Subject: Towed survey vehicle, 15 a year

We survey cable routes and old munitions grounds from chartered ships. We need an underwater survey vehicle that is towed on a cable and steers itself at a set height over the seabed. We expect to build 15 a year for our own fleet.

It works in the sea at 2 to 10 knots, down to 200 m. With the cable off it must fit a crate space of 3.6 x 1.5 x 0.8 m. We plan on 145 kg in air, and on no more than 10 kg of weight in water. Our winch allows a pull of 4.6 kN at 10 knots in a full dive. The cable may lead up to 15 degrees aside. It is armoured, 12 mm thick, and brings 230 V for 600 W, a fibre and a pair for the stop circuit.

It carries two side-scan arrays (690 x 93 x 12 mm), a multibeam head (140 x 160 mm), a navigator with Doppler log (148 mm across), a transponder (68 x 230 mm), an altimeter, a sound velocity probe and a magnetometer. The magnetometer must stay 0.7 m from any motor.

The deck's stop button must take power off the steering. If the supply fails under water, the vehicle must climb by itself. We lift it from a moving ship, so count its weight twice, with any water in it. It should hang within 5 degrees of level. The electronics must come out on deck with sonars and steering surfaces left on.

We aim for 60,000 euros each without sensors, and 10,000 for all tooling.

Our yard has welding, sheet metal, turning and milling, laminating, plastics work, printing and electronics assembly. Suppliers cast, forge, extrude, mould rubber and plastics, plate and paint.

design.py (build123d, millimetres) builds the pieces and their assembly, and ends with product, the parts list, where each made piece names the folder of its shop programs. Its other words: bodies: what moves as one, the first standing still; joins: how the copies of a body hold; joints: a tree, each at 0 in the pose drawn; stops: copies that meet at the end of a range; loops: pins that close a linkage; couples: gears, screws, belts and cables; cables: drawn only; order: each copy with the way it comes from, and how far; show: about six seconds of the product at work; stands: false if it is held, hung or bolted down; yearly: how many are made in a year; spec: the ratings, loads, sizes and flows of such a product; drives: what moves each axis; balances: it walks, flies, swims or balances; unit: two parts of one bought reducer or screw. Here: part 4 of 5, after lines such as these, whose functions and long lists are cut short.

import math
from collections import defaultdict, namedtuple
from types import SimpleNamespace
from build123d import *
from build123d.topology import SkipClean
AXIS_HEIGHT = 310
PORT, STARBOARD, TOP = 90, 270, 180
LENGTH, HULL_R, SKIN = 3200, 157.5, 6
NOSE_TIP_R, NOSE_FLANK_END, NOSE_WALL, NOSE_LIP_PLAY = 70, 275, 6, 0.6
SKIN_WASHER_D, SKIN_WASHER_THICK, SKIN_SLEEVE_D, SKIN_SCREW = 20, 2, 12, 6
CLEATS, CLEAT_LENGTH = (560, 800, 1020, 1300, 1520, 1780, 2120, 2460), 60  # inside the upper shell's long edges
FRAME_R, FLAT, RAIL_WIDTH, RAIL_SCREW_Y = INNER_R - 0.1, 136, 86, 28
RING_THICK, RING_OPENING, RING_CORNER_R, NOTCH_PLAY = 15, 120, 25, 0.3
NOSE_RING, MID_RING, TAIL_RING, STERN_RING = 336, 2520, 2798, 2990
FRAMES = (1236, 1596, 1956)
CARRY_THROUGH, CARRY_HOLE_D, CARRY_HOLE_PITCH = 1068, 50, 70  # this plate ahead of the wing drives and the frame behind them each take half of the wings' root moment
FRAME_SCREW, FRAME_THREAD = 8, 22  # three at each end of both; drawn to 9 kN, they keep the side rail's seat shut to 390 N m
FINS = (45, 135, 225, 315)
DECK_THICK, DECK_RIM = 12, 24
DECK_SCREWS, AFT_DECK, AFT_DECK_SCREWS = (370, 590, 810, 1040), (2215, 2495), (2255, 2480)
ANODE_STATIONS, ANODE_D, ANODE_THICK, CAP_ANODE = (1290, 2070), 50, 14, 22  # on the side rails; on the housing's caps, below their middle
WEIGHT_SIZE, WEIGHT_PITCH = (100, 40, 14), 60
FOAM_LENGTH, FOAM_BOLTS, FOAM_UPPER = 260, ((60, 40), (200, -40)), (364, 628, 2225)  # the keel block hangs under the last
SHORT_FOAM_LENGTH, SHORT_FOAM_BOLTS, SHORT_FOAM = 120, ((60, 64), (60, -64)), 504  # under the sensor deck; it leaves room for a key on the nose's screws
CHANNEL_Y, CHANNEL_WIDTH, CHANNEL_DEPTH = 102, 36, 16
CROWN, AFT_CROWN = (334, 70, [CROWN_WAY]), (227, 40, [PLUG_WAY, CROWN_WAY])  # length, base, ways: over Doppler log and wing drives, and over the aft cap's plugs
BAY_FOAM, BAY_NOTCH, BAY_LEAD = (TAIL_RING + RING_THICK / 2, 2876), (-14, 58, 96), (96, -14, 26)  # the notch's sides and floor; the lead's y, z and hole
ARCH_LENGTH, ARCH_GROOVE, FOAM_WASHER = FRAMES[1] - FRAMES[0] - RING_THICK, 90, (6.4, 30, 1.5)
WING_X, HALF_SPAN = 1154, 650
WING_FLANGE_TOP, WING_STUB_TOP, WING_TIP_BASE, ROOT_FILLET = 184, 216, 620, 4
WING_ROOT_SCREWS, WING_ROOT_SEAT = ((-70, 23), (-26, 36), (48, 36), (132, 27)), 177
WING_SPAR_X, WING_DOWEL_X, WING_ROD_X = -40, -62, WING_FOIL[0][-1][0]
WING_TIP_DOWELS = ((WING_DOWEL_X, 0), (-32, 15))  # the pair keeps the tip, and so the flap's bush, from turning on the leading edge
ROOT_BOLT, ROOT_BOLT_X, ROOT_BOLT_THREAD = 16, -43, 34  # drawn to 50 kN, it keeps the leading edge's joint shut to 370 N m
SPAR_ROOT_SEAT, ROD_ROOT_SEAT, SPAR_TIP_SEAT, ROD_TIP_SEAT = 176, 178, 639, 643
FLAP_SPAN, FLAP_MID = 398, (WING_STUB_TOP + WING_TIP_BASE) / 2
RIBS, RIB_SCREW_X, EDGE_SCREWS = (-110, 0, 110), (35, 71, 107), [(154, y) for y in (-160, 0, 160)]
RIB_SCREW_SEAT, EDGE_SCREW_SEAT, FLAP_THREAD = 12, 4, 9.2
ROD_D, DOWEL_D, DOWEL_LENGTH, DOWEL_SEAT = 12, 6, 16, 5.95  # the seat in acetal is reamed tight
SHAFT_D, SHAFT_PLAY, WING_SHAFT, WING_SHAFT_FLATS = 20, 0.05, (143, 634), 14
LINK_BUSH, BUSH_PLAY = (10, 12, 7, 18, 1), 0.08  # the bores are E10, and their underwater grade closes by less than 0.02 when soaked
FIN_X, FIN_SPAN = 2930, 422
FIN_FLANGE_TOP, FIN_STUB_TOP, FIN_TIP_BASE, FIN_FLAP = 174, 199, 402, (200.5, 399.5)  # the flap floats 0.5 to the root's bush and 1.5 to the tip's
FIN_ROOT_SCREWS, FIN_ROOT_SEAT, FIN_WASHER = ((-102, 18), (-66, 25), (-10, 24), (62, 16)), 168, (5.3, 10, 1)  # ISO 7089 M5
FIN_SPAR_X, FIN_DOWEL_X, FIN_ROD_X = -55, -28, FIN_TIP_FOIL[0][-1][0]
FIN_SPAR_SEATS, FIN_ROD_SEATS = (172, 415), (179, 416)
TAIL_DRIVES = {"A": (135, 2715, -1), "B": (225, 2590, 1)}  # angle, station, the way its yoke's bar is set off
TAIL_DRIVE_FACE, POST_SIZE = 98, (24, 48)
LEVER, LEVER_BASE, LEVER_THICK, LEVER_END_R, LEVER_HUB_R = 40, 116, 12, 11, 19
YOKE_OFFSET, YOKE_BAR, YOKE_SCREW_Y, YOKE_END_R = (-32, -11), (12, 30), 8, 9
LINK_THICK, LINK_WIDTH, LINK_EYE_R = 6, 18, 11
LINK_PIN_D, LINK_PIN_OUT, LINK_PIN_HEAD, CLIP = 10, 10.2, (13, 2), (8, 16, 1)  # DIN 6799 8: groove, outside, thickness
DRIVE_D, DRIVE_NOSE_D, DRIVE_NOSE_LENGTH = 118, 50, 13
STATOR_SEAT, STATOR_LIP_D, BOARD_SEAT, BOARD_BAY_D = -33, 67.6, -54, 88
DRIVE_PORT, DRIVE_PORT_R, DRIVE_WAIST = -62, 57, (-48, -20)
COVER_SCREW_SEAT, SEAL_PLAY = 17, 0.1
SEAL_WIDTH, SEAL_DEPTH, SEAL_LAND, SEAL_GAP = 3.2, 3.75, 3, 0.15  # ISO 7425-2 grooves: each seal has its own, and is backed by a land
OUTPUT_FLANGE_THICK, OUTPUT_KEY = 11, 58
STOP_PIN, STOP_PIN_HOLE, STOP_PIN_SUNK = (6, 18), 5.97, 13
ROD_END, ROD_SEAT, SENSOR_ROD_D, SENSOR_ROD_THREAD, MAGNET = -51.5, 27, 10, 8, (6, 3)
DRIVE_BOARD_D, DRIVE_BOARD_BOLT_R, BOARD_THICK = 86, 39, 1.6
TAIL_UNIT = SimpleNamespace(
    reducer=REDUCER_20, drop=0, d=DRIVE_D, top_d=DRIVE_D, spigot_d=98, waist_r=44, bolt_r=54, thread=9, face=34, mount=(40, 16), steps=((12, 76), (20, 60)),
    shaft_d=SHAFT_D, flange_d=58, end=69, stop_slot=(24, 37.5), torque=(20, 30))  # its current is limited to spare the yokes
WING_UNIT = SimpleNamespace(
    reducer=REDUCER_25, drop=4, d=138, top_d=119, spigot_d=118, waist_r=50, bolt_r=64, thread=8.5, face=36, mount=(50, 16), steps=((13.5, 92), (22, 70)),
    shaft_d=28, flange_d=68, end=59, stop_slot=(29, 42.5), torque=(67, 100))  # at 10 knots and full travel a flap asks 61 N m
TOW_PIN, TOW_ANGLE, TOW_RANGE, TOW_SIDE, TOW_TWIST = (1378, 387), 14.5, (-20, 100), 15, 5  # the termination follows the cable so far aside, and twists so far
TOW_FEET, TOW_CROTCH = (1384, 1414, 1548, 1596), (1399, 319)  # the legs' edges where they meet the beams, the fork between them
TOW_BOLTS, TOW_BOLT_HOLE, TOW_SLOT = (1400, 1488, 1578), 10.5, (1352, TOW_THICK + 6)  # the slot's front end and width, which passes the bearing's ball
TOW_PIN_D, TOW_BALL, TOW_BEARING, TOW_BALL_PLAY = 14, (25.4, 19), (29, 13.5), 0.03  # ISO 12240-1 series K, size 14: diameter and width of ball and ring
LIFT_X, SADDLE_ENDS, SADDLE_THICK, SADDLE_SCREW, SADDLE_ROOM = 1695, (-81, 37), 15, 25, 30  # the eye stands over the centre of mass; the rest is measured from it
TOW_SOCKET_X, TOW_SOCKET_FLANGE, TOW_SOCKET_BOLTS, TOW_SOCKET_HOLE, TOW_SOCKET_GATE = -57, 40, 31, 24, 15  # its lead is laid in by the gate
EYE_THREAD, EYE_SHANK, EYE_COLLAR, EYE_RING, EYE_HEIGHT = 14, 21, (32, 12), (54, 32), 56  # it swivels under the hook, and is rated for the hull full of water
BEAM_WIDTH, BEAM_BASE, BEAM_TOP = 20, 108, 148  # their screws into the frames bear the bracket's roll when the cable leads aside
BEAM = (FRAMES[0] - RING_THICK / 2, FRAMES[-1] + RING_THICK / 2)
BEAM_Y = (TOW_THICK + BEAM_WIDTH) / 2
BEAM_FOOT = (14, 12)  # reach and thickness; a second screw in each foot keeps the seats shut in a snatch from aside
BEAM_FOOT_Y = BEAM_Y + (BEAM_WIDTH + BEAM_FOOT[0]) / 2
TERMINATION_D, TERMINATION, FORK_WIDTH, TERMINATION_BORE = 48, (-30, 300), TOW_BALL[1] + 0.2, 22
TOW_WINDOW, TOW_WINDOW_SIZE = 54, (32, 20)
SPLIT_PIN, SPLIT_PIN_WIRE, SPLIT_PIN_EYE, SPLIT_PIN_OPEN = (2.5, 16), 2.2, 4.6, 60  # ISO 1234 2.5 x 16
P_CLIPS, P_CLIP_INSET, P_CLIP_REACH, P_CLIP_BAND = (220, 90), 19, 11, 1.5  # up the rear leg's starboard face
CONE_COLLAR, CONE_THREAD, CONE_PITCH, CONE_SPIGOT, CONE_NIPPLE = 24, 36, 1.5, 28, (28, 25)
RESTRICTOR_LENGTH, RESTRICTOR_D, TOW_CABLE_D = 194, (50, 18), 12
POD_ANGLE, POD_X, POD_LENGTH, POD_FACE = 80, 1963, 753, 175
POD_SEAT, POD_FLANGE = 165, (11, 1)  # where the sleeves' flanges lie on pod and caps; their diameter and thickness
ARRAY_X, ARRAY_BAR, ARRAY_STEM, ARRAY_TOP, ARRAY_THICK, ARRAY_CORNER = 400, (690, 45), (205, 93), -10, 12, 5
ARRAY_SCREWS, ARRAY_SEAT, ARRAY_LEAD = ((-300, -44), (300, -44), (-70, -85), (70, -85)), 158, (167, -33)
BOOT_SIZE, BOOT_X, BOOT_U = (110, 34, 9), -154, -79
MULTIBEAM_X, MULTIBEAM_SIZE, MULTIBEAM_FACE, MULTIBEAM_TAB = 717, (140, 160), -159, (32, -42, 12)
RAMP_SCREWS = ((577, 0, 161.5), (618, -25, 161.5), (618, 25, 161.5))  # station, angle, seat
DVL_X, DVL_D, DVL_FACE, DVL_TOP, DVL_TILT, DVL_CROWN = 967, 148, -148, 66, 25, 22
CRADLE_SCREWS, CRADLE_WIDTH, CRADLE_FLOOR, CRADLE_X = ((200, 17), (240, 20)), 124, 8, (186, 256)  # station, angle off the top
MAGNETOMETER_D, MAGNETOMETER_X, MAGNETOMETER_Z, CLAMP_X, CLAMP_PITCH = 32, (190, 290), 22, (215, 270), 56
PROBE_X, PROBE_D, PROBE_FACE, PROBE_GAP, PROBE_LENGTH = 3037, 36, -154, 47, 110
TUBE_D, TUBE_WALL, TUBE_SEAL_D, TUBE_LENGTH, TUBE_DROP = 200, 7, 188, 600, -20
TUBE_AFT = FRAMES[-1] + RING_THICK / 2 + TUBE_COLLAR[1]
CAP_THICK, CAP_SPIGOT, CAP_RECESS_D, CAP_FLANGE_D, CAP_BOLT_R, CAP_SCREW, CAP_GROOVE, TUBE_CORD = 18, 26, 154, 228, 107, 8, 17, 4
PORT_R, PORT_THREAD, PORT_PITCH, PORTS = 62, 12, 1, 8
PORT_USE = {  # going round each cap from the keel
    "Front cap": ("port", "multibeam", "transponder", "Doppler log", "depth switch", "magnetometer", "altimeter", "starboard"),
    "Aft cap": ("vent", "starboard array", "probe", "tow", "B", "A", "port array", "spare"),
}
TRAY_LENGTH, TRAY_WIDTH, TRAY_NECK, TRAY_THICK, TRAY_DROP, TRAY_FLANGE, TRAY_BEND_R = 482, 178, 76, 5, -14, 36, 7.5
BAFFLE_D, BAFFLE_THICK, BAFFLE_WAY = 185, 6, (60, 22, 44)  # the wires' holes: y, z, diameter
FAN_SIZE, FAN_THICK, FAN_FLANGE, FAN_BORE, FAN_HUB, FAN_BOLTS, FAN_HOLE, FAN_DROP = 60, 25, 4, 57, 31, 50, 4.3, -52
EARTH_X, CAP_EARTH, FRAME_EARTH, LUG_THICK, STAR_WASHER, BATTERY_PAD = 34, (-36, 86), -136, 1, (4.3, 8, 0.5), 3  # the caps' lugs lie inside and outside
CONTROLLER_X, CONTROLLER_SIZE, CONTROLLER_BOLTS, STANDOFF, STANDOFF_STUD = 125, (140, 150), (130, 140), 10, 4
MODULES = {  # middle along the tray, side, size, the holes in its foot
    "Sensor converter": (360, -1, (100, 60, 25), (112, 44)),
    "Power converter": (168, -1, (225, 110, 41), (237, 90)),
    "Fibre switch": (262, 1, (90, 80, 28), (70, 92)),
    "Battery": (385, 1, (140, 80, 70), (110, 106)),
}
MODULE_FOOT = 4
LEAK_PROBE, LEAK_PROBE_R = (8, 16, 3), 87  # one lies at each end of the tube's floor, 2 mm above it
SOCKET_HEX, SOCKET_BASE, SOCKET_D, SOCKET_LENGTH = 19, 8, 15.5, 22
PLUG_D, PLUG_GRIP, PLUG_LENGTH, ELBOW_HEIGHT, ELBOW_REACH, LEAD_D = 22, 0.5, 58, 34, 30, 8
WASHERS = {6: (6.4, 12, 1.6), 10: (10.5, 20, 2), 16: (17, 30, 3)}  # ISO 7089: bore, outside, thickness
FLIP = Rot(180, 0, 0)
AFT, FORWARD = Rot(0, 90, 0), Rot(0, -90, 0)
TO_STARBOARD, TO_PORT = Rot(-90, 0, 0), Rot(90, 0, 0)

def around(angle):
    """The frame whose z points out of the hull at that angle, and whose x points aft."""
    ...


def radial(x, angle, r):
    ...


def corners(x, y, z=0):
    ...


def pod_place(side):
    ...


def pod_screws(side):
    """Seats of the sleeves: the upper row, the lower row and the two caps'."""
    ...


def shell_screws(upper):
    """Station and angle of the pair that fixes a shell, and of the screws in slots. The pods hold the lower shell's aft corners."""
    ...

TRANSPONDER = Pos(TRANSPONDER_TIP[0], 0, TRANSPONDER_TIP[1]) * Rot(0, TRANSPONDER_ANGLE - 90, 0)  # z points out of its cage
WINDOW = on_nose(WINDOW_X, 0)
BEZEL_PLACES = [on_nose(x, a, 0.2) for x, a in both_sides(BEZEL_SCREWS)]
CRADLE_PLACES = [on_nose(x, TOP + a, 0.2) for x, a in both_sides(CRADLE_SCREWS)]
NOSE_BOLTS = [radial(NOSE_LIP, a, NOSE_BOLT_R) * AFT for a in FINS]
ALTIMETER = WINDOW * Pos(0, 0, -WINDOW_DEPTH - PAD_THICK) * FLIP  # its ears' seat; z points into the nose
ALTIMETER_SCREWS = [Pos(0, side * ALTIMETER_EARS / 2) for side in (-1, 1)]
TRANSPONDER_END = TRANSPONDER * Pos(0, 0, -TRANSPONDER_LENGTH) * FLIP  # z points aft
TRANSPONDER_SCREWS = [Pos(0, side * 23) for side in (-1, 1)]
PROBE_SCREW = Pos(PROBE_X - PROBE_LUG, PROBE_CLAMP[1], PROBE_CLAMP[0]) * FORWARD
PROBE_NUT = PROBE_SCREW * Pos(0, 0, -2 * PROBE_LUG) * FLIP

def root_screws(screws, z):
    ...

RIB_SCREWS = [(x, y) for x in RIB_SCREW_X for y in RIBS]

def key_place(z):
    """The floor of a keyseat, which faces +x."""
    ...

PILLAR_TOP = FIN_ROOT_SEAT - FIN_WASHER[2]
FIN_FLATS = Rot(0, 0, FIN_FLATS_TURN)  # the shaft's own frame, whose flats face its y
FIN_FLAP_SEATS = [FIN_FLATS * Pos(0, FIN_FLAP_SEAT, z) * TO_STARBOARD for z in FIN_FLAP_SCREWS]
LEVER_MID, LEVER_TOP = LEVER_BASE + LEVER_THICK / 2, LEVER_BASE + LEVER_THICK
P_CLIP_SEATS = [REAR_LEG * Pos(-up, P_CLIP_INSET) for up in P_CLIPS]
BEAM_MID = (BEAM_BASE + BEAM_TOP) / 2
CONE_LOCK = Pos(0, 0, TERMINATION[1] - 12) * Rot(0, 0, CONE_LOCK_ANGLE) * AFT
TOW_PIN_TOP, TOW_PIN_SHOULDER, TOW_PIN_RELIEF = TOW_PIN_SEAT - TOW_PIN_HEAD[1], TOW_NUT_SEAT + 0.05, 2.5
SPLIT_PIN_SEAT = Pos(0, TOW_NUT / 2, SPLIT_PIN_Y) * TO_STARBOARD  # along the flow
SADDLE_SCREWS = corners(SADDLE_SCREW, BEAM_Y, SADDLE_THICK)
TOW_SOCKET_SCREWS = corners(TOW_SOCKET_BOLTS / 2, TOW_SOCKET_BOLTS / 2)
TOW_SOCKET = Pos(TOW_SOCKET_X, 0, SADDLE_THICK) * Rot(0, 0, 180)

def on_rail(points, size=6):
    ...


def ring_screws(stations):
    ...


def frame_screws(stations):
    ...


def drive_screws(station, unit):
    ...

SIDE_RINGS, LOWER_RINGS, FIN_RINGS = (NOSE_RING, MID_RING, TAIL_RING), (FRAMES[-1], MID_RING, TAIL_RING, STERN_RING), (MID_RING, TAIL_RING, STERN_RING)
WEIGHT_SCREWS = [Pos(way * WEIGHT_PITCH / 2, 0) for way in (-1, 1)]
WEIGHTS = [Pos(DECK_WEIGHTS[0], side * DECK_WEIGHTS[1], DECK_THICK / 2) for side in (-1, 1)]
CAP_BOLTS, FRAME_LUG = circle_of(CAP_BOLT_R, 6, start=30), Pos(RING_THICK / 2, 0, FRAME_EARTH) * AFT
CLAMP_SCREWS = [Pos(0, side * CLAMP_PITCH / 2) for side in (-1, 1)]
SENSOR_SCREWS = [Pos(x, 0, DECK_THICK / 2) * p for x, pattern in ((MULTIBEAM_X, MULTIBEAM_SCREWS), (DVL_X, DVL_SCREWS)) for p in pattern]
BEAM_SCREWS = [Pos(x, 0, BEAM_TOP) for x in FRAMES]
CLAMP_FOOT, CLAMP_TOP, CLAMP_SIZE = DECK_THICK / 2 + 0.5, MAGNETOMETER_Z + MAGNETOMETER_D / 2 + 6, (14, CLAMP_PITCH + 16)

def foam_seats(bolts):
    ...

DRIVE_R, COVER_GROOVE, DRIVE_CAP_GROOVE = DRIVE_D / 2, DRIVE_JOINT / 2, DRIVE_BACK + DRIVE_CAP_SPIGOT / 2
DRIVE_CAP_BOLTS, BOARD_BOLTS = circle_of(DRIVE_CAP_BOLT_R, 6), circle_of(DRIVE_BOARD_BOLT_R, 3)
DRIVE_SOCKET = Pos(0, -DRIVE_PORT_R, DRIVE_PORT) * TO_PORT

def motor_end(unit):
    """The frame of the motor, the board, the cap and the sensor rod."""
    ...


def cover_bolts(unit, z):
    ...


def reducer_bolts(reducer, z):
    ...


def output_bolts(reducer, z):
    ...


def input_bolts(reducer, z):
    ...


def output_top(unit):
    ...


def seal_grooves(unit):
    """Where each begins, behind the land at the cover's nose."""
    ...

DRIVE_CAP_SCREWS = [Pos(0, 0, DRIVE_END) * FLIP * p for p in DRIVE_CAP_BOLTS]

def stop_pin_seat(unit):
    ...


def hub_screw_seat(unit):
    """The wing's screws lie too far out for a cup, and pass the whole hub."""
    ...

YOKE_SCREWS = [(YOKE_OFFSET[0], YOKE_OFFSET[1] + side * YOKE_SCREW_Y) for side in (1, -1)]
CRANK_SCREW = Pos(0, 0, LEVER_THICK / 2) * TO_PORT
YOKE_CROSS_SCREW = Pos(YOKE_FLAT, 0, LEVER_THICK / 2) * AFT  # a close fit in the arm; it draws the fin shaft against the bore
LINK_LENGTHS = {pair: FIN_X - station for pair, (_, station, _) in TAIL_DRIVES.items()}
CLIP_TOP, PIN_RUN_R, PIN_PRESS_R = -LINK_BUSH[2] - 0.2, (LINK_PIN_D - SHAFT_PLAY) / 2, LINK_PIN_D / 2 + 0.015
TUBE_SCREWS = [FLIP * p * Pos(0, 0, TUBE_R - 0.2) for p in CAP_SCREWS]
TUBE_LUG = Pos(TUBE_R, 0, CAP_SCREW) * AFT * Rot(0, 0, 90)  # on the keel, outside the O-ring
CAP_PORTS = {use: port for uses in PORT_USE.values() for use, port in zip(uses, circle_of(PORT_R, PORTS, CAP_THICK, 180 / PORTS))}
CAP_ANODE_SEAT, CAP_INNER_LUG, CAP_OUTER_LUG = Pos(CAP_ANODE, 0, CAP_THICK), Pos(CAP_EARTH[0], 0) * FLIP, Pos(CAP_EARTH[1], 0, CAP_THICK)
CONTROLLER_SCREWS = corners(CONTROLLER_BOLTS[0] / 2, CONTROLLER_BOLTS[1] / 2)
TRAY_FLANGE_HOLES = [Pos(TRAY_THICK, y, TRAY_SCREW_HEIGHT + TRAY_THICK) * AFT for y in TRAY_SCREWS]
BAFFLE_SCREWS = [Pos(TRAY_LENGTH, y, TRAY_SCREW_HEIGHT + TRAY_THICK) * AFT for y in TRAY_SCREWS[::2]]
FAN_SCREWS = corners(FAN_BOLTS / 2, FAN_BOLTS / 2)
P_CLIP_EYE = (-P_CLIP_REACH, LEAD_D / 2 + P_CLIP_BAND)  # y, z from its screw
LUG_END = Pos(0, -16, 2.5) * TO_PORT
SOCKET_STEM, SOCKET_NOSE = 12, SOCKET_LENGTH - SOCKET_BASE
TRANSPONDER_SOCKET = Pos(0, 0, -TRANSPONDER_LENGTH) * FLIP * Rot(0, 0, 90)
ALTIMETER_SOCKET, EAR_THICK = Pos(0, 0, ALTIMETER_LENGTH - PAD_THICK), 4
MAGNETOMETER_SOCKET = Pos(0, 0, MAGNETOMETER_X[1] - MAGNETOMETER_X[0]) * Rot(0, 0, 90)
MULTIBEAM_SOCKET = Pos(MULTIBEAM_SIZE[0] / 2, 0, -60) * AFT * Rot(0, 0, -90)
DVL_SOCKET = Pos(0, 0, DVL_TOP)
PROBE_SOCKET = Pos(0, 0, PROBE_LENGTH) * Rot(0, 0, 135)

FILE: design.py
# ---------------------------------------------------------------- where every copy goes, and in what order
FLOOR = Pos(0, 0, AXIS_HEIGHT)
HERE = Pos()
PLACES, BODIES, JOINS, ORDER = defaultdict(list), {"hull": []}, [], []
CAP, SUNK, GRUB = "Cap screw", "Countersunk screw", "Set screw"


def point(place):
    return [round(v, 3) for v in (FLOOR * place).position]


def heading(place, way=(0, 0, 1)):
    return [round(v, 4) + 0 for v in (place * Pos(*way)).position - place.position]


def put(piece, place, body="hull"):
    PLACES[piece].append(FLOOR * place)
    name = f"{piece}-{len(PLACES[piece])}"
    BODIES.setdefault(body, []).append(name)
    return name


def step(names, place=HERE, *moves):
    """The moves lead from the place outward, in its own frame; a plain number runs along its z."""
    path = [heading(place, move if isinstance(move, tuple) else (0, 0, move)) for move in moves]
    if len(path) == 1:
        travel = math.hypot(*path[0])
        return {"put": names, "from": [round(v / travel, 5) for v in path[0]], "travel": round(travel, 1)}
    return {"put": names, "path": path} if path else {"put": names}


def fit(steps, piece, places, *moves, body="hull", join=None):
    """Puts a copy at each place; those that come the same way share a step."""
    names, alike = [], {}
    for place in places if isinstance(places, list) else [places]:
        names.append(put(piece, place, body))
        new = step([], place, *moves)
        alike.setdefault(str(new), new)["put"].append(names[-1])
    steps += alike.values()
    JOINS.extend([name, *join] for name in names if join)
    return names if isinstance(places, list) else names[0]


def screw(steps, kind, d, length, places, body="hull", sunk=0):
    """Threads and seats in aluminium are kept bare and greased, so that the screws bond each piece to the next, and all to the anodes."""
    return fit(steps, f"{kind} M{d}x{length}", places, length + sunk + 2, body=body)


def screw_on_washer(steps, d, length, places, sunk=0):
    """places are the seats of the heads."""
    places = places if isinstance(places, list) else [places]
    fit(steps, f"Washer M{d}", [p * Pos(0, 0, -WASHERS[d][2]) for p in places], sunk + 4)
    screw(steps, CAP, d, length, places, sunk=sunk)


def mount(steps, name, group, place=HERE, *moves):
    """Puts in a group that was built aside."""
    steps += [{"group": name, "steps": group}, step([f"@{name}"], place, *moves)]


def within(frame, places, z=0):
    return [frame * Pos(0, 0, z) * place for place in places]


def plug_in(steps, socket, seat, piece="Angled plug"):
    """Gives the place where the lead leaves the plug, with z along the lead."""
    fit(steps, piece, seat, SOCKET_NOSE + 2, join=(socket, "press"))  # pushed on and held by its locking sleeve
    return seat * (Pos(0, 0, PLUG_LENGTH - SOCKET_BASE) if piece == "Straight plug" else Pos(ELBOW_REACH, 0, ELBOW_HEIGHT) * AFT)


def earth(steps, seat):
    """A ring terminal on a serrated washer on a bare spot. Gives the place where the wire leaves, with z along the wire."""
    fit(steps, "Serrated washer", seat, 6)
    fit(steps, "Earth lug", seat * Pos(0, 0, STAR_WASHER[2]), 6)
    screw(steps, CAP, 4, 6, seat * Pos(0, 0, STAR_WASHER[2] + LUG_THICK))
    return seat * Pos(0, 0, STAR_WASHER[2]) * LUG_END


Drive = namedtuple("Drive", "at unit stator rotor input output lead")
DRIVES, LEADS, LUGS = {}, {}, {}


def build_drive(name, unit, at, clock):
    def sized(piece):
        return f"Wing {piece[0].lower()}{piece[1:]}" if unit is WING_UNIT else piece

    steps, hub_steps, shaft_steps, cap_steps, cover_steps = [], [], [], [], []
    spinning, turning, gear, back = f"{name} rotor", f"{name} output", unit.reducer, at * motor_end(unit)
    housing = fit(steps, sized("Drive housing"), at)
    reducer = [put(sized("Reducer housing"), at), put(sized("Reducer output"), at, turning), put(sized("Reducer input"), at, spinning)]
    steps.append(step(reducer, at, 38))
    screw(steps, CAP, gear.screw, 16, within(at, reducer_bolts(gear, gear.flange_thick)))
    motor = back * Pos(0, 0, STATOR_SEAT) * FLIP
    stator = [put(piece, motor) for piece in ("Stator stack", "Stator windings", "Motor leads")]
    steps.append(step(stator, motor, 60))
    JOINS.append([stator[0], housing, "glue"])
    hub = fit(hub_steps, sized("Rotor hub"), at, body=spinning)
    rotor = fit(hub_steps, "Motor rotor", motor, 18, body=spinning, join=(hub, "glue"))
    mount(steps, f"{name} rotor and hub", hub_steps, at, -60)
    screw(steps, CAP, 3, 20 if unit is WING_UNIT else 8, within(at, input_bolts(gear, hub_screw_seat(unit))), spinning, 45)
    shaft = fit(shaft_steps, sized("Output shaft"), at, body=turning)
    fit(shaft_steps, "Stop pin", at * stop_pin_seat(unit), STOP_PIN[1], body=turning, join=(shaft, "press"))
    rod = fit(shaft_steps, "Sensor rod", back, -20, body=turning)
    fit(shaft_steps, "Sensor magnet", back * Pos(0, 0, ROD_END), -5, body=turning, join=(rod, "glue"))
    mount(steps, f"{name} shaft", shaft_steps, at, 82)
    screw(steps, SUNK, 4, 16, within(at, output_bolts(gear, output_top(unit))), turning)
    board = back * Pos(0, 0, BOARD_SEAT) * FLIP
    fit(steps, "Drive board", board, 35, join=(stator[2], "solder"))
    screw(steps, CAP, 3, 8, within(board, BOARD_BOLTS, BOARD_THICK), sunk=22)
    port = back * DRIVE_SOCKET * Rot(0, 0, clock)
    socket = fit(steps, "Bulkhead socket", port, 16)
    fit(cap_steps, "Drive cap", back)
    fit(cap_steps, "Cap O-ring", back * Pos(0, 0, DRIVE_CAP_GROOVE), 8)
    mount(steps, f"{name} cap", cap_steps, back, -14)
    screw(steps, SUNK, 4, 16, within(back, DRIVE_CAP_SCREWS))
    fit(steps, sized("Cover O-ring"), at * Pos(0, 0, COVER_GROOVE), 80)
    fit(cover_steps, sized("Drive cover"), at)
    for z in seal_grooves(unit):  # each is folded to pass the land, and springs out into its groove
        fit(cover_steps, sized("Shaft seal"), at * Pos(0, 0, z + SEAL_WIDTH / 2), DRIVE_NOSE_LENGTH + 2)
    mount(steps, f"{name} cover", cover_steps, at, 85)
    screw(steps, CAP, 4, 35, within(at, cover_bolts(unit, COVER_SCREW_SEAT)), sunk=17)
    if unit is TAIL_UNIT:
        fit(steps, "Key", at * key_place(OUTPUT_KEY), 6, body=turning, join=(shaft, "press"))
    DRIVES[name] = Drive(at, unit, stator[0], rotor, reducer[2], reducer[1], plug_in(steps, socket, port * Pos(0, 0, SOCKET_BASE)))
    return steps


# Side rails, with frames, carry-through and sensor deck between them. A wing drive comes out inward and then upward.
# The load on the M8 screws and on the wing roots' screws reverses: they are set in threadlocker, with their seats left bare.
WINGS = {"port": (PORT, 0), "starboard": (STARBOARD, 180)}  # angle; the drive is turned so that its socket points down
for side, (angle, _) in WINGS.items():
    rail, steps = around(angle), []
    fit(steps, "Side rail", rail)
    anodes = [rail * Pos(x, 0, FLAT) * FLIP for x in ANODE_STATIONS]
    fit(steps, "Anode", anodes, 5)
    screw(steps, CAP, 6, 20, [p * Pos(0, 0, ANODE_THICK / 2) for p in anodes])
    mount(ORDER, f"{side} rail", steps, rail, *([] if side == "port" else [145]))
    if side == "port":
        fit(ORDER, "Frame", [Pos(x, 0, 0) for x in FRAMES], (0, 20, 0))
        fit(ORDER, "Carry-through", Pos(CARRY_THROUGH, 0, 0), (0, 20, 0))
        fit(ORDER, "Sensor deck", HERE, (0, 20, 0), 170)
        fit(ORDER, "Ring", Pos(NOSE_RING, 0, 0), (-160, 0, 0))
    screw(ORDER, SUNK, FRAME_SCREW, 30, within(rail, frame_screws((CARRY_THROUGH, *FRAMES))))
    screw(ORDER, SUNK, 6, 25, within(rail, ring_screws([NOSE_RING])))
    screw(ORDER, SUNK, 6, 30, within(rail, on_rail([(x, 0) for x in DECK_SCREWS])))
for side, (angle, turned) in WINGS.items():
    wing = radial(WING_X, angle, 0) * Rot(0, 0, turned)
    drive = build_drive(side, WING_UNIT, wing * Pos(0, 0, FLAT - WING_UNIT.face), turned)
    mount(ORDER, f"{side} drive", drive, wing, WING_UNIT.face - WING_UNIT.end - 0.5, (0, 280, 0))
    screw(ORDER, SUNK, 6, 25, within(around(angle), drive_screws(WING_X, WING_UNIT)))

# The electronics tube, closed in front, goes into the frames; the aft cap with the tray follows later
AFT_CAP = Pos(TUBE_AFT, 0, TUBE_DROP) * AFT
TUBE = AFT_CAP * Pos(0, 0, -TUBE_LENGTH)
FRONT_CAP = TUBE * FLIP
FITTINGS = {"spare": "Blanking plug", "vent": "Relief valve", "depth switch": "Depth switch", "tow": "Hybrid socket"}
PORT_PLACES, SOCKETS, CAP_LEADS = {}, {}, {}


def build_cap(piece, cap):
    steps = []
    fit(steps, piece, cap)
    fit(steps, "Tube O-ring", cap * Pos(0, 0, -CAP_GROOVE), -14)
    for use in PORT_USE[piece]:
        PORT_PLACES[use] = cap * CAP_PORTS[use] * Rot(0, 0, 180 / PORTS if use == "tow" else 0)  # the tow lead leaves upward
        SOCKETS[use] = fit(steps, FITTINGS.get(use, "Bulkhead socket"), PORT_PLACES[use], 14)
    fit(steps, "Anode", cap * CAP_ANODE_SEAT, 5)
    screw_on_washer(steps, 6, 16, cap * CAP_ANODE_SEAT * Pos(0, 0, ANODE_THICK / 2 + WASHERS[6][2]), sunk=6)
    LUGS[piece] = earth(steps, cap * CAP_INNER_LUG)
    return steps


def plug_cap(piece):
    for use in PORT_USE[piece]:
        if use == "tow" or use not in FITTINGS:
            CAP_LEADS[use] = plug_in(ORDER, SOCKETS[use], PORT_PLACES[use] * Pos(0, 0, SOCKET_BASE), "Hybrid plug" if use == "tow" else "Straight plug")


steps = []
fit(steps, "Electronics tube", TUBE)
mount(steps, "front cap", build_cap("Front cap", FRONT_CAP), FRONT_CAP, CAP_SPIGOT + 4)
screw(steps, SUNK, 5, 16, within(TUBE, TUBE_SCREWS))
LUGS["outside"] = earth(steps, FRONT_CAP * CAP_OUTER_LUG)
mount(ORDER, "tube and front cap", steps, AFT_CAP, TUBE_LENGTH + 50)
LUGS["tube"], LUGS["frame"] = earth(ORDER, TUBE * TUBE_LUG), earth(ORDER, Pos(FRAMES[0], 0, 0) * FRAME_LUG)
plug_cap("Front cap")

# Sensors on the deck
for use, piece, place, seat in (("multibeam", "Multibeam head", Pos(MULTIBEAM_X, 0, 0), MULTIBEAM_SOCKET), ("Doppler log", "Doppler log", Pos(DVL_X, 0, 0), DVL_SOCKET)):
    LEADS[use] = plug_in(ORDER, fit(ORDER, piece, place, -100), place * seat)
screw(ORDER, SUNK, 6, 25, SENSOR_SCREWS[:4])
screw(ORDER, SUNK, 6, 20, SENSOR_SCREWS[4:])
place = Pos(MAGNETOMETER_X[0], 0, MAGNETOMETER_Z) * AFT
magnetometer = fit(ORDER, "Magnetometer", place, (-30, 0, 0))
fit(ORDER, "Magnetometer clamp", [Pos(x, 0, 0) for x in CLAMP_X], 40, join=(magnetometer, "clamp"))
screw(ORDER, CAP, 5, 45, [Pos(x, 0, CLAMP_TOP) * p for x in CLAMP_X for p in CLAMP_SCREWS])
LEADS["magnetometer"] = plug_in(ORDER, magnetometer, place * MAGNETOMETER_SOCKET)
fit(ORDER, "Trim weight", WEIGHTS, 80)
screw(ORDER, CAP, 6, 25, [weight * Pos(0, 0, WEIGHT_SIZE[2]) * p for weight in WEIGHTS for p in WEIGHT_SCREWS])

steps, window, cradle = [], [], []
fit(steps, "Insert M6", NOSE_BOLTS, 14, join=(fit(steps, "Nose", HERE), "press"))
for group, piece, places in ((window, "Window bezel", BEZEL_PLACES), (cradle, "Transponder cradle", CRADLE_PLACES)):
    fit(group, "Insert M6", [p * Pos(0, 0, -NOSE_WALL) for p in places], 14, join=(fit(group, piece, HERE), "press"))
fit(window, "Insert M4", within(ALTIMETER, ALTIMETER_SCREWS), 10, join=("Window bezel-1", "press"))
altimeter = fit(window, "Altimeter", ALTIMETER, 20)
screw(window, CAP, 4, 10, within(ALTIMETER, ALTIMETER_SCREWS, EAR_THICK))
LEADS["altimeter"] = plug_in(window, altimeter, ALTIMETER * ALTIMETER_SOCKET)
mount(steps, "altimeter window", window, HERE, tuple(heading(WINDOW, (0, 0, -40))), (260, 0, 0))
mount(steps, "cradle", cradle, HERE, (10, 0, -30), (160, 0, 0))
screw(steps, SUNK, 6, 16, BEZEL_PLACES + CRADLE_PLACES)
transponder = fit(steps, "Transponder", TRANSPONDER, 200)
screw_on_washer(steps, 6, 16, within(TRANSPONDER_END, TRANSPONDER_SCREWS, CRADLE_FLOOR + WASHERS[6][2]))
LEADS["transponder"] = plug_in(steps, transponder, TRANSPONDER * TRANSPONDER_SOCKET)
mount(ORDER, "nose", steps, HERE, (-160, 0, 0))
screw(ORDER, CAP, 6, 30, [p * Pos(0, 0, RING_THICK) for p in NOSE_BOLTS])


def bolt_foam(steps, piece, place, bolts, crown=None):
    """crown is a crown block and where it begins, measured from this one."""
    seats, group = within(place, foam_seats(bolts)), []
    if crown:
        fit(group, crown[0], place * Pos(crown[1], 0), (math.copysign(10, crown[1]), 0, 0), join=(fit(group, piece, place), "glue"))
        mount(steps, f"foam at {place.position.X:.0f}", group, place, 160)
    else:
        fit(steps, piece, place, 160)
    fit(steps, "Foam washer", seats, 105)
    screw(steps, CAP, 6, 50, [p * Pos(0, 0, FOAM_WASHER[2]) for p in seats], sunk=50)


# Forward foam, tow beams, lifting eye and the tow lead's socket
bolt_foam(ORDER, "Foam block", Pos(FOAM_UPPER[0], 0, 0), FOAM_BOLTS)
bolt_foam(ORDER, "Foam block", Pos(FOAM_UPPER[1], 0, 0), FOAM_BOLTS, crown=("Crown foam", FOAM_LENGTH))
bolt_foam(ORDER, "Short foam block", Pos(SHORT_FOAM, 0, 0) * FLIP, SHORT_FOAM_BOLTS)
fit(ORDER, "Foam arch", [Pos((a + b - ARCH_LENGTH) / 2, 0, 0) for a, b in zip(FRAMES, FRAMES[1:])], 130)
steps, beams = [], [Pos(0, side * BEAM_Y, 0) for side in (-1, 1)]
bracket = fit(steps, "Tow bracket", HERE)
seat = Pos(TOW_PIN[0], 0, TOW_PIN[1]) * TO_STARBOARD
bearing = [put("Tow bearing", seat), put("Tow bearing ball", seat, "termination")]
steps.append(step(bearing, seat, TOW_BALL[1]))
JOINS.append([bearing[0], bracket, "press"])
for beam, piece in zip(beams, ("Port tow beam", "Starboard tow beam")):
    fit(steps, piece, beam, (0, beam.position.Y, 0))
screw(steps, CAP, 10, 70, [Pos(x, 0, BEAM_MID) * TO_PORT * Pos(0, 0, BEAM_Y + BEAM_WIDTH / 2) for x in TOW_BOLTS])
fit(steps, "Lock nut M10", [Pos(x, 0, BEAM_MID) * TO_STARBOARD * Pos(0, 0, BEAM_Y + BEAM_WIDTH / 2) for x in TOW_BOLTS], 18)
mount(ORDER, "tow beams", steps, HERE, 50)
screw(ORDER, SUNK, FRAME_SCREW, 60, [beam * p for beam in beams for p in BEAM_SCREWS])
screw(ORDER, CAP, FRAME_SCREW, 30, [Pos(x, side * BEAM_FOOT_Y, BEAM_BASE + BEAM_FOOT[1]) for x in FRAMES for side in (-1, 1)])
LIFT = Pos(LIFT_X, 0, BEAM_TOP)
fit(ORDER, "Lifting saddle", LIFT, 20)
screw(ORDER, SUNK, 6, 30, within(LIFT, SADDLE_SCREWS))
EYE = LIFT * Pos(0, 0, SADDLE_THICK)
ORDER.append(step([put("Eye bolt", EYE), put("Lifting eye", EYE, "eye")], EYE, EYE_SHANK + 2))  # its screw and the saddle's are set in threadlocker
tow_socket = fit(ORDER, "Tow socket", LIFT * TOW_SOCKET, SADDLE_THICK + 2)
screw(ORDER, CAP, 4, 16, within(LIFT * TOW_SOCKET, TOW_SOCKET_SCREWS, SOCKET_BASE))

# Tail: drives on the fin rails, lower rails, yokes and links
tail, PINS = [], {}
for pair, (angle, station, _) in reversed(TAIL_DRIVES.items()):
    rail, steps, body = around(angle), [], f"{pair} output"
    drive, place = build_drive(pair, TAIL_UNIT, rail * Pos(station, 0, TAIL_DRIVE_FACE - TAIL_UNIT.face), 180), rail * Pos(station, 0, LEVER_BASE)
    crank = fit(drive, "Crank", place, 16, body=body)
    screw(drive, GRUB, 6, 8, place * CRANK_SCREW * Pos(0, 0, (SHAFT_D - SHAFT_PLAY) / 2 + 8), body)
    PINS[pair] = [fit(drive, "Link pin", place * Pos(0, LEVER), 28, body=body, join=(crank, "press"))]
    fit(steps, "Fin bush", rail * Pos(FIN_X, 0, FLAT) * FLIP, 14, join=(fit(steps, "Fin rail", rail), "press"))
    fit(steps, "Drive post", [rail * Pos(station + way * TAIL_UNIT.mount[0], 0, TAIL_DRIVE_FACE) for way in (-1, 1)], -10)
    mount(steps, f"drive {pair}", drive, rail, -50)
    screw(steps, SUNK, 6, 60, within(rail, drive_screws(station, TAIL_UNIT)))
    mount(tail, f"fin rail {pair}", steps, rail, *([200] if tail else []))
    if pair == "B":
        _, tail_ring = fit(tail, "Ring", [Pos(x, 0, 0) for x in FIN_RINGS[:-1]], tuple(heading(rail, (0, 0, -20))))
    screw(tail, SUNK, 6, 25, within(rail, ring_screws(FIN_RINGS[:-1])))
mount(ORDER, "tail frame", tail, HERE, (330, 0, 0))
screw(ORDER, SUNK, 6, 25, [around(angle) * p for angle in (PORT, STARBOARD) for p in ring_screws(FIN_RINGS[:-1])])
for angle in (FINS[0], FINS[-1]):
    rail, steps = around(angle), []
    fit(steps, "Fin bush", rail * Pos(FIN_X, 0, FLAT) * FLIP, 14, join=(fit(steps, "Lower rail", rail), "press"))
    mount(ORDER, f"lower rail at {angle}", steps, rail, 50)
    screw(ORDER, SUNK, 6, 25, within(rail, ring_screws(LOWER_RINGS[:-1])))
fit(ORDER, "Bay foam", HERE, (220, 0, 0), join=(tail_ring, "glue"))
for pair, (angle, station, way) in TAIL_DRIVES.items():
    axis, steps, body = radial(FIN_X, angle, 0), [], f"tail {pair}"
    yoke = axis * Rot(0, 90 + 90 * way, 0)
    fit(steps, "Yoke bar", yoke * Pos(*YOKE_OFFSET), body=body)
    arms = [yoke * Pos(0, 0, z) for z in (LEVER_BASE, -LEVER_TOP)]
    names = [fit(steps, "Yoke arm", arm, out, body=body) for arm, out in zip(arms, (10, -10))]
    screw(steps, SUNK, 6, 25, [yoke * Pos(x, y) * end * Pos(0, 0, LEVER_TOP) for end in (HERE, FLIP) for x, y in YOKE_SCREWS], body)
    PINS[pair].append(fit(steps, "Link pin", axis * Pos(0, LEVER, LEVER_BASE), 28, body=body, join=(names[way > 0], "press")))
    mount(ORDER, f"yoke {pair}", steps, HERE, (130, 0, 0))
    fit(ORDER, "Fin shaft", [radial(FIN_X, angle + turned, 0) * FIN_FLATS for turned in (0, 180)], 40, body=body)
    fit(ORDER, f"{CAP} M6x25", [arm * YOKE_CROSS_SCREW for arm in arms], 26, (0, 130, 0), body=body)
for pair, (angle, station, _) in TAIL_DRIVES.items():
    place, steps, eyes = radial(station, angle, LEVER_BASE - LINK_BUSH[2]) * Pos(0, LEVER), [], [Pos(x, 0) for x in (0, LINK_LENGTHS[pair])]
    link = fit(steps, "Short link" if pair == "A" else "Long link", place, body=f"link {pair}")
    fit(steps, "Link bush", within(place, eyes, LINK_THICK), 10, body=f"link {pair}", join=(link, "press"))
    mount(ORDER, f"link {pair} with bushes", steps, place, -LINK_PIN_OUT - 0.2, (LINK_LENGTHS[pair] + 100, 0, 0))
    for eye, pin, body in zip(eyes, PINS[pair], (f"{pair} output", f"tail {pair}")):
        fit(ORDER, "Link clip", place * eye * Pos(0, 0, LINK_BUSH[2] + CLIP_TOP - CLIP[2]) * Rot(0, 0, -90), (-14, 0, 0), body=body, join=(pin, "snap"))
fit(ORDER, "Ring", Pos(STERN_RING, 0, 0), (40, 0, 0))
screw(ORDER, SUNK, 6, 25, [around(angle) * p for angle in FINS for p in ring_screws([STERN_RING])])

# Wings. The tips' screws bear on acetal, and are set in threadlocker.
for side, (angle, turned) in WINGS.items():
    wing, steps, flap, tip, body = radial(WING_X, angle, 0), [], [], [], f"{side} output"
    root = fit(steps, "Wing root", wing)
    fit(steps, "Wing bush", wing * Pos(0, 0, WING_STUB_TOP), 18, join=(root, "press"))
    fit(steps, "Dowel", wing * Pos(WING_DOWEL_X, 0, WING_STUB_TOP - DOWEL_LENGTH / 2), 10, join=(root, "press"))
    fit(steps, "Wing leading edge", wing, 12)
    screw_on_washer(steps, ROOT_BOLT, 70, wing * Pos(ROOT_BOLT_X, 0, SPAR_ROOT_SEAT) * FLIP, sunk=30)
    fit(steps, "Wing trailing rod", wing * Pos(WING_ROD_X, 0), 12)
    screw(steps, CAP, 5, 50, wing * Pos(WING_ROD_X, 0, ROD_ROOT_SEAT) * FLIP, sunk=22)
    middle = Pos((wing * Pos(0, 0, FLAP_MID)).position)
    fit(flap, "Wing shaft", wing * Rot(0, 0, turned), body=body)
    fit(flap, "Flap rib", [middle * Pos(0, y) for y in RIBS], (25, 0, 0), body=body)
    fit(flap, "Upper flap half", middle, 22, body=body)
    fit(flap, "Lower flap half", middle * FLIP, 22, body=body)
    for length, row, seat in ((25, RIB_SCREWS, RIB_SCREW_SEAT), (12, EDGE_SCREWS, EDGE_SCREW_SEAT)):
        screw(flap, CAP, 4, length, [middle * FLIP * Pos(x, y, seat) for x, y in row], body, 20)
    mount(steps, f"{side} flap", flap, wing, 485)
    plate = fit(tip, "Wing tip", wing)
    fit(tip, "Wing bush", wing * Pos(0, 0, WING_TIP_BASE) * FLIP, 18, join=(plate, "press"))
    fit(tip, "Dowel", [wing * Pos(x, y, WING_TIP_BASE - DOWEL_LENGTH / 2) for x, y in WING_TIP_DOWELS], -10, join=(plate, "press"))
    mount(steps, f"{side} tip", tip, wing, 20)
    screw_on_washer(steps, 10, 40, wing * Pos(WING_SPAR_X, 0, SPAR_TIP_SEAT), sunk=10)
    screw(steps, CAP, 5, 35, wing * Pos(WING_ROD_X, 0, ROD_TIP_SEAT), sunk=6)
    mount(ORDER, f"{side} wing", steps, wing, 60)
    screw_on_washer(ORDER, 6, 40, within(wing, root_screws(WING_ROOT_SCREWS, WING_ROOT_SEAT)), sunk=10)


def screw_shell(upper):
    seats = [radial(x, a, HULL_R) for spots in shell_screws(upper) for x, a in spots]
    fit(ORDER, "Skin washer", seats, SKIN + 2)
    screw(ORDER, SUNK, SKIN_SCREW, 20, [seat * Pos(0, 0, SKIN_WASHER_THICK) for seat in seats])


# Lower shell and tail fairing
steps = []
shell = fit(steps, "Lower shell", HERE)
fit(steps, "Doppler collar", HERE, -30, join=(shell, "glue"))
fit(steps, "Short insert M5", [radial(x, a, HULL_R) for x, a, _ in RAMP_SCREWS], 8, join=(shell, "press"))
fit(steps, "Multibeam ramp", HERE, -20)
screw(steps, CAP, 5, 10, [radial(*seat) for seat in RAMP_SCREWS], sunk=10)
mount(ORDER, "lower shell", steps, HERE, -170)
screw_shell(False)
steps, place = [], Pos(PROBE_X, 0, PROBE_FACE)
fairing = fit(steps, "Tail fairing", HERE)
fit(steps, "Insert M4", PROBE_NUT, 10, (60, 0, 0), (0, 0, -260), join=(fairing, "press"))
foam = []
fit(foam, "Stern foam", HERE, (10, 0, 0), join=(fit(foam, "Tail foam", HERE, join=(fairing, "glue")), "glue"))
mount(steps, "foam of the stern", foam, HERE, (-350, 0, 0))
probe = fit(steps, "Sound velocity probe", place, -135, join=(fairing, "clamp"))
screw(steps, CAP, 4, 16, PROBE_SCREW)
LEADS["probe"] = plug_in(steps, probe, place * PROBE_SOCKET)
mount(ORDER, "tail fairing", steps, HERE, (200, 0, 0))

# Pods. Their screws are set in threadlocker.
for side, name, caps in ((1, "port", ("Left pod cap", "Right pod cap")), (-1, "starboard", ("Right pod cap", "Left pod cap"))):
    pod, steps = pod_place(side), []
    face = pod * Pos(ARRAY_X, 0, POD_FACE) * Rot(0, 0, 90 - 90 * side)
    fit(steps, f"{name.capitalize()} pod", pod)
    steps.append(step([put("Side-scan array", face), put("Array boot", pod * Pos(ARRAY_X + BOOT_X, side * BOOT_U, POD_FACE))], pod, 16))
    screw(steps, CAP, 5, 12, [face * Pos(x, u, ARRAY_SEAT - POD_FACE) * FLIP for x, u in ARRAY_SCREWS], sunk=20)
    mount(ORDER, f"{name} pod", steps, pod, 80)
    fit(ORDER, caps[0], pod, 80)
    fit(ORDER, caps[1], pod * Pos(POD_LENGTH, 0) * Rot(0, 0, 180), 80)
    seats = [seat for row in pod_screws(side) for seat in row]
    fit(ORDER, "Pod sleeve", seats, 30)
    screw(ORDER, CAP, 5, 25, [seat * Pos(0, 0, POD_FLANGE[1]) for seat in seats], sunk=10)
    LEADS[f"{name} array"] = pod * Pos(ARRAY_LEAD[0], side * ARRAY_LEAD[1], POD_FACE - ARRAY_THICK) * FLIP

# The tray. For service it is drawn aft and lifted out, once upper shell and aft deck are off; the lower shell and the pods stay on.
TRAY = Pos(TUBE_AFT, 0, TUBE_DROP + TRAY_DROP) * Rot(0, 0, 180)
CONTROLLER = TRAY * Pos(CONTROLLER_X, 0, STANDOFF)
steps = build_cap("Aft cap", AFT_CAP)
LEAK_PROBES = {"aft": AFT_CAP * Pos(LEAK_PROBE_R, 0, -CAP_SPIGOT) * FLIP}
fit(steps, "Leak probe", LEAK_PROBES["aft"], 10, join=("Aft cap-1", "glue"))
fit(steps, "Tray", TRAY, (30, 0, 0))
fit(steps, f"{CAP} M5x12", within(TRAY, TRAY_FLANGE_HOLES), 40, (-120, 0, 0))
LUGS["tray"] = earth(steps, TRAY * Pos(EARTH_X, 0))
fit(steps, "Standoff", within(CONTROLLER, CONTROLLER_SCREWS, -STANDOFF), 8)
fit(steps, "Controller board", CONTROLLER, 10)
screw(steps, CAP, 3, 6, within(CONTROLLER, CONTROLLER_SCREWS, BOARD_THICK))
MODULE_PLACES = {name: TRAY * Pos(x, 0) * (HERE if side > 0 else Pos(0, 0, -TRAY_THICK) * FLIP) for name, (x, side, _, _) in MODULES.items()}
fit(steps, "Battery pad", MODULE_PLACES["Battery"], 10)
MODULE_PLACES["Battery"] *= Pos(0, 0, BATTERY_PAD)
for name, (_, _, _, (a, b)) in MODULES.items():
    fit(steps, name, MODULE_PLACES[name], 10)
    screw(steps, CAP, 4, 12 if name == "Battery" else 8, within(MODULE_PLACES[name], corners(a / 2, b / 2), MODULE_FOOT))
BAFFLE = TRAY * Pos(TRAY_LENGTH, 0, -TRAY_DROP) * Plane.YZ.location
FAN, blower = BAFFLE * Pos(0, FAN_DROP, -FAN_THICK), []
LEAK_PROBES["fore"] = BAFFLE * Pos(0, -LEAK_PROBE_R, BAFFLE_THICK) * Rot(0, 0, 90)
fit(blower, "Leak probe", LEAK_PROBES["fore"], 10, join=(fit(blower, "Baffle", BAFFLE), "glue"))
fit(blower, "Fan", FAN, -10)
screw(blower, CAP, 4, 16, within(FAN, FAN_SCREWS, FAN_THICK + BAFFLE_THICK))
for corner in FAN_SCREWS:
    fit(blower, "Lock nut M4", FAN * Pos(0, 0, FAN_THICK - FAN_FLANGE) * FLIP * corner, 7, tuple(corner.position))
mount(steps, "baffle and fan", blower, BAFFLE, 40)
screw(steps, CAP, 4, 10, [TRAY * p * Pos(0, 0, BAFFLE_THICK) for p in BAFFLE_SCREWS])
mount(ORDER, "tray and aft cap", steps, HERE, (TRAY_LENGTH + 12, 0, 0), 300)
fit(ORDER, f"{CAP} M6x40", [AFT_CAP * Pos(0, 0, CAP_THICK) * Pos(bolt.position) for bolt in CAP_BOLTS], 70, (-300, 0, 0))
plug_cap("Aft cap")

# Aft deck and upper shell. In service the shell is tilted and drawn from under the fin roots' noses, once the termination and the lead's clips are off.
steps, block = [], Pos(FOAM_UPPER[-1], 0, 0)
fit(steps, "Aft deck", HERE)
bolt_foam(steps, "Keel foam block", block * FLIP, FOAM_BOLTS)
mount(ORDER, "aft deck", steps, HERE, 310)
screw(ORDER, SUNK, 5, 30, [around(angle) * p for angle in (PORT, STARBOARD) for p in on_rail([(x, 0) for x in AFT_DECK_SCREWS])])
bolt_foam(ORDER, "Foam block", block, FOAM_BOLTS, crown=("Aft crown foam", -AFT_CROWN[0]))
steps = []
fit(steps, "Cleat", [Pos(x, 0, 0) * Rot(0, 0, turned) for x in CLEATS for turned in (0, 180)], (0, -20, 0), join=(fit(steps, "Upper shell", HERE), "glue"))
mount(ORDER, "upper shell", steps, HERE, 430)
screw_shell(True)

# Fins. The roots' screws are set in threadlocker.
for angle in FINS:
    fin, steps, tip = radial(FIN_X, angle, 0), [], []
    root = fit(steps, "Fin root", fin)
    fit(steps, "Fin pillar", within(fin, root_screws(FIN_ROOT_SCREWS, 0)), -16, join=(root, "press"))
    fit(steps, "Fin bush", fin * Pos(0, 0, FIN_STUB_TOP), 14, join=(root, "press"))
    fit(steps, "Dowel", fin * Pos(FIN_DOWEL_X, 0, FIN_STUB_TOP - DOWEL_LENGTH / 2), 10, join=(root, "press"))
    fit(steps, "Fin spar", fin * Pos(FIN_SPAR_X, 0), 22)
    screw_on_washer(steps, 6, 20, fin * Pos(FIN_SPAR_X, 0, FIN_SPAR_SEATS[0]) * FLIP, sunk=16)
    fit(steps, "Fin trailing rod", fin * Pos(FIN_ROD_X, 0), 10)
    screw(steps, CAP, 5, 30, fin * Pos(FIN_ROD_X, 0, FIN_ROD_SEATS[0]) * FLIP, sunk=22)
    mount(ORDER, f"fin root at {angle}", steps, fin, 260)
    fit(ORDER, "Washer M5", within(fin, root_screws(FIN_ROOT_SCREWS, PILLAR_TOP)), 40)
    screw(ORDER, CAP, 5, 30, within(fin, root_screws(FIN_ROOT_SCREWS, FIN_ROOT_SEAT)), sunk=6)
    body = next(f"tail {pair}" for pair, (a, _, _) in TAIL_DRIVES.items() if (a - angle) % 180 == 0)
    fit(ORDER, "Fin flap", fin, 215, body=body)
    screw(ORDER, SUNK, 4, 12, within(fin, FIN_FLAP_SEATS), body)
    fit(ORDER, "Fin leading edge", fin, 215)
    fit(tip, "Fin tip bush", fin * Pos(0, 0, FIN_TIP_BASE) * FLIP, 10, join=(fit(tip, "Fin tip", fin), "press"))
    mount(ORDER, f"fin tip at {angle}", tip, fin, 14)
    screw_on_washer(ORDER, 6, 20, fin * Pos(FIN_SPAR_X, 0, FIN_SPAR_SEATS[1]), sunk=6)
    screw(ORDER, CAP, 5, 25, fin * Pos(FIN_ROD_X, 0, FIN_ROD_SEATS[1]), sunk=6)

# Termination. The cable is threaded through and its armour potted before the cone is screwed home; the resin is not drawn
TOW = Pos(TOW_PIN[0], 0, TOW_PIN[1]) * Rot(0, TOW_ANGLE - 90, 0)
steps, cone = [], TOW * Pos(0, 0, TERMINATION[1])
fit(steps, "Termination", TOW, body="termination")
fit(steps, "Bend restrictor", cone * Pos(0, 0, CONE_COLLAR), 30, body="termination", join=(fit(steps, "Armour cone", cone, 32, body="termination"), "glue"))
screw(steps, GRUB, 5, 6, TOW * CONE_LOCK * Pos(0, 0, CONE_THREAD / 2 + 6), "termination")
mount(ORDER, "termination", steps, TOW, 70)
pin = TOW * TO_STARBOARD
fit(ORDER, "Tow pin", pin, -70, body="termination")
fit(ORDER, "Nut M10", pin * Pos(0, 0, TOW_PIN_SHOULDER), 25, body="termination")
fit(ORDER, "Split pin", pin * SPLIT_PIN_SEAT, SPLIT_PIN[1] + 2, body="termination")
PIGTAIL = plug_in(ORDER, tow_socket, LIFT * TOW_SOCKET * Pos(0, 0, SOCKET_BASE), "Hybrid plug")
fit(ORDER, "P-clip", P_CLIP_SEATS, 10)
screw(ORDER, CAP, 4, 6, [seat * Pos(0, 0, P_CLIP_BAND) for seat in P_CLIP_SEATS])


def copies(piece, shape):
    return [place * shape for place in PLACES[piece]]


# ---------------------------------------------------------------- leads and wires
AHEAD, ASTERN, DOWNWARD, UPWARD = (-1, 0, 0), (1, 0, 0), (0, 0, -1), (0, 0, 1)


def via(x, y, z, way=ASTERN):
    return Location(Plane((x, y, z), z_dir=way))


def cable(d, places, finish="black rubber", bodies=()):
    """Through places whose z runs along it; the first ones may lie on other bodies than the hull."""
    return {"d": d, "finish": finish, "through": [[body, point(p), heading(p)] for body, p in zip([*bodies] + ["hull"] * len(places), places)]}


CHANNEL_Z = DECK_THICK / 2 + CHANNEL_DEPTH / 2
FORE_CHANNEL, AFT_CHANNEL = (FOAM_UPPER[0] + 4, FOAM_UPPER[1] + FOAM_LENGTH), (FOAM_UPPER[-1] + FOAM_LENGTH, FOAM_UPPER[-1])


WAIST_Y = FLAT - WING_UNIT.face - WING_UNIT.drop / 2 + sum(DRIVE_WAIST) / 2
WAIST_Z = WING_UNIT.waist_r + LEAD_D


def over_drive(side):
    return [*(via(x, side * CHANNEL_Y, CHANNEL_Z) for x in FORE_CHANNEL), via(DVL_X, side * 84, 36, (1, -side * 0.1, 0.25)),
            via(CARRY_THROUGH, side * 76, RAIL_WIDTH / 2 + LEAD_D, (1, -side * 0.1, 0.1)), via(WING_X, side * WAIST_Y, WAIST_Z), via(FRAMES[0], side * 62, 32, (1, -side * 0.1, -0.5))]


def under_drive(side):
    return [via(DVL_X, side * CHANNEL_Y, -50), via(WING_X, side * WAIST_Y, -WAIST_Z), via(FRAMES[0], side * 66, -56, (1, 0, 0.2))]


def aft_channel(y):
    """On top of the aft deck, so that the leads are lifted off it."""
    return [via(x, y, CHANNEL_Z, AHEAD) for x in AFT_CHANNEL]


LEADS.update({name: drive.lead for name, drive in DRIVES.items()})
ROUTES = {
    "Doppler log": [via(WING_X, -24, 72, (1, 0, -0.25))],
    "multibeam": [via(DVL_X - 100, -96, -56), *under_drive(-1)],
    "transponder": [via(NOSE_RING - 14, -92, 46, (0.55, -0.4, -0.7)), *over_drive(-1)],
    "magnetometer": over_drive(1),
    "altimeter": [*(via(x, CHANNEL_Y, -CHANNEL_Z) for x in (FORE_CHANNEL[0], SHORT_FOAM + SHORT_FOAM_LENGTH)), *under_drive(1)],
    "A": aft_channel(-CHANNEL_Y - LEAD_D),
    "B": aft_channel(-CHANNEL_Y + LEAD_D),
    "probe": [*(via(x, *BAY_LEAD[:2], AHEAD) for x in (FIN_X, BAY_FOAM[0])), *aft_channel(CHANNEL_Y)],
    "port array": [LEADS["port array"] * Pos(0, 0, 36)],
    "starboard array": [LEADS["starboard array"] * Pos(0, 0, 36)],
}


def in_angled_plug(start):
    """From the socket's nose round the plug's corner."""
    corner = start * Pos(0, 0, -ELBOW_REACH)
    return [corner * FORWARD * Pos(0, 0, SOCKET_NOSE - ELBOW_HEIGHT), corner * Pos(0, 0, ELBOW_REACH / 2)]


def in_straight_plug(use):
    return [CAP_LEADS[use] * Pos(0, 0, z) * FLIP for z in (0, SOCKET_LENGTH - PLUG_LENGTH)]


CABLES = [cable(LEAD_D, [*([] if "array" in use else in_angled_plug(start)), start, *ROUTES.get(use, []), *in_straight_plug(use)]) for use, start in LEADS.items()]
CABLES.append(cable(TOW_CABLE_D, [TOW * Pos(0, 0, z) * FLIP for z in (TERMINATION[1] + CONE_COLLAR + RESTRICTOR_LENGTH, TOW_WINDOW + 60)], bodies=["termination"] * 2))
CABLES.append(cable(LEAD_D, [  # the pigtail, from the splice to its plug on the saddle
    *(TOW * Pos(0, 0, TOW_WINDOW + z) * FLIP for z in (60, 20)), TOW * via(5, 25, TOW_WINDOW - 6, (0.45, 1, -0.6)), TOW * via(34, 38, 2, (0.3, -0.1, -1)),
    *(seat * via(x, *P_CLIP_EYE) for seat in P_CLIP_SEATS for x in (-8, 8)), via(TOW_FEET[3] - 24, 12, 190), *(p * FLIP for p in (PIGTAIL, *in_angled_plug(PIGTAIL)[::-1]))], bodies=["termination"] * 4))
LEAD_LEVEL = BEAM_BASE + 14
CABLES.append(cable(LEAD_D, [  # the tow socket's lead, between the beams to the aft cap
    LIFT * TOW_SOCKET * Pos(0, 0, 1 - SADDLE_THICK) * FLIP, via(LIFT_X + TOW_SOCKET_X + 30, 0, LEAD_LEVEL), via(BEAM[1], 0, LEAD_LEVEL),
    *(p * FLIP for p in (CAP_LEADS["tow"], *in_angled_plug(CAP_LEADS["tow"])[::-1]))]))

# Electrics.
# 230 V, 3 A: from the deck supply, with its breaker and earth-leakage trip, down the tow cable, over the socket on the saddle to the power converter, which has its own fuse.
#   Besides line, neutral and earth the cable has a pair for the stop loop, and a fibre, which carries all commands and data.
# Stop loop, 12 V, fused at 0.1 A: from the controller board up the cable, over dry contacts of the deck's stop button and isolator, which also cut the 230 V, and back to the permit relay.
#   That relay feeds the coils of the three power relays: a stop, or a cable that is isolated or unplugged, drops the drives and the battery whatever the processor does.
# Earth: green wires join the earth core to lugs on the aft cap, the tray, the front cap, the tube and the frame. The frame's screws lead on to drives, wing roots and anodes.
# 48 V, 12.5 A: from the power converter, which has an ORing FET and a separate charger output, over a 15 A fuse to the controller board.
#   The processor holds what the drives and the 24 V supply together draw from the cable, converter losses included, to 600 W.
# 36 V, 15 A: from the battery over a relay and an ideal diode. The relay is held only while the stop loop is closed, the depth switch is under water and the processor asks for it:
#   if the cable's supply fails at depth without a stop, the sonars are shed, the flaps go to climb, and the battery drops out at the surface. On deck it is off.
# 48 V drive bus: behind the stop relay, which drops with the stop loop or by the watchdog. It closes on 10 ohms, at 4.8 A; the bypass relay shorts these once the drives' capacitors
#   have charged, in 50 ms. The processor reads the bus before and after each closing, and so finds a welded contact of either. With CAN the bus reaches the four drives by their leads
#   (wing 3 A, tail 1.5 A, 4 A peak, fused at 5 A). Each drive board's bridge feeds its motor (7.2 A, 12 A peak) and reads its Hall sensors, the output's magnet and two leak pads. No brakes.
# 24 V, 6 A: from the sensor converter to the fan and the fibre switch, and over one electronic fuse each to the multibeam (2.2 A), the Doppler log, both arrays (1.2 A),
#   altimeter, transponder, magnetometer and probe (0.5 A).
# Data: the Doppler log and the altimeter each have an RS-232 port on the processor. The processor, transponder, magnetometer and probe each have one on the fibre switch,
#   which also takes the Ethernet pairs of the Doppler log and the three sonars, and gives these four their time pulse.
# 3.3 V: made on each board for its logic.
# Leaks: the processor reads the two probes on the tube's floor, and a humidity and pressure sensor on its board. On an alarm the flaps go to climb and the deck cuts the 230 V.
# Heat, 70 W: the fan takes it from the tray to the tube's wall, and so to the sea.
HEADER_PITCH, HEADER_EDGE = 15, 9
HEADERS = {use: (way * (CONTROLLER_SIZE[0] / 2 - HEADER_EDGE), (k - (len(uses) - 1) / 2) * HEADER_PITCH) for way, uses in (
    (1, ("magnetometer", "altimeter", "starboard", "depth switch", "Doppler log", "port", "multibeam", "transponder")),
    (-1, ("probe", "starboard array", "B", "port array", "A"))) for k, use in enumerate(uses)}
POWER_HEADERS = {name: (x, side * (CONTROLLER_SIZE[1] / 2 - HEADER_EDGE)) for name, x, side in (("Power converter", 26, 1), ("Battery", -2, 1), ("Sensor converter", -30, 1), ("Fibre switch", 34, -1))}
LOOP_HEADER = (HEADER_EDGE - CONTROLLER_SIZE[0] / 2, -3 * HEADER_PITCH)
LEAK_HEADERS = {"aft": (LOOP_HEADER[0], -4 * HEADER_PITCH), "fore": (0, HEADER_EDGE - CONTROLLER_SIZE[1] / 2)}
DRIVE_HEADER, HALL_HEADER = (-1, 28), (13, -29)
WIRE_D, PAIR_D, WIRE = 3, 1.4, "red plastic"


def on_tray(x, y, z, way=ASTERN):
    return TRAY * via(x, y, z, way)


def inner_end(use):
    return PORT_PLACES[use] * Pos(0, 0, -SOCKET_STEM) * FLIP


def terminal(name, end, y=0):
    """On a module's aft (-1) or forward (1) end face, with z outward."""
    size = MODULES[name][2]
    return MODULE_PLACES[name] * via(end * size[0] / 2, y, size[2] / 2 + 2, (end, 0, 0))


def header(place):
    return CONTROLLER * via(*place, BOARD_THICK, DOWNWARD)


BAFFLE_FRONT = TRAY_LENGTH + BAFFLE_THICK + 4
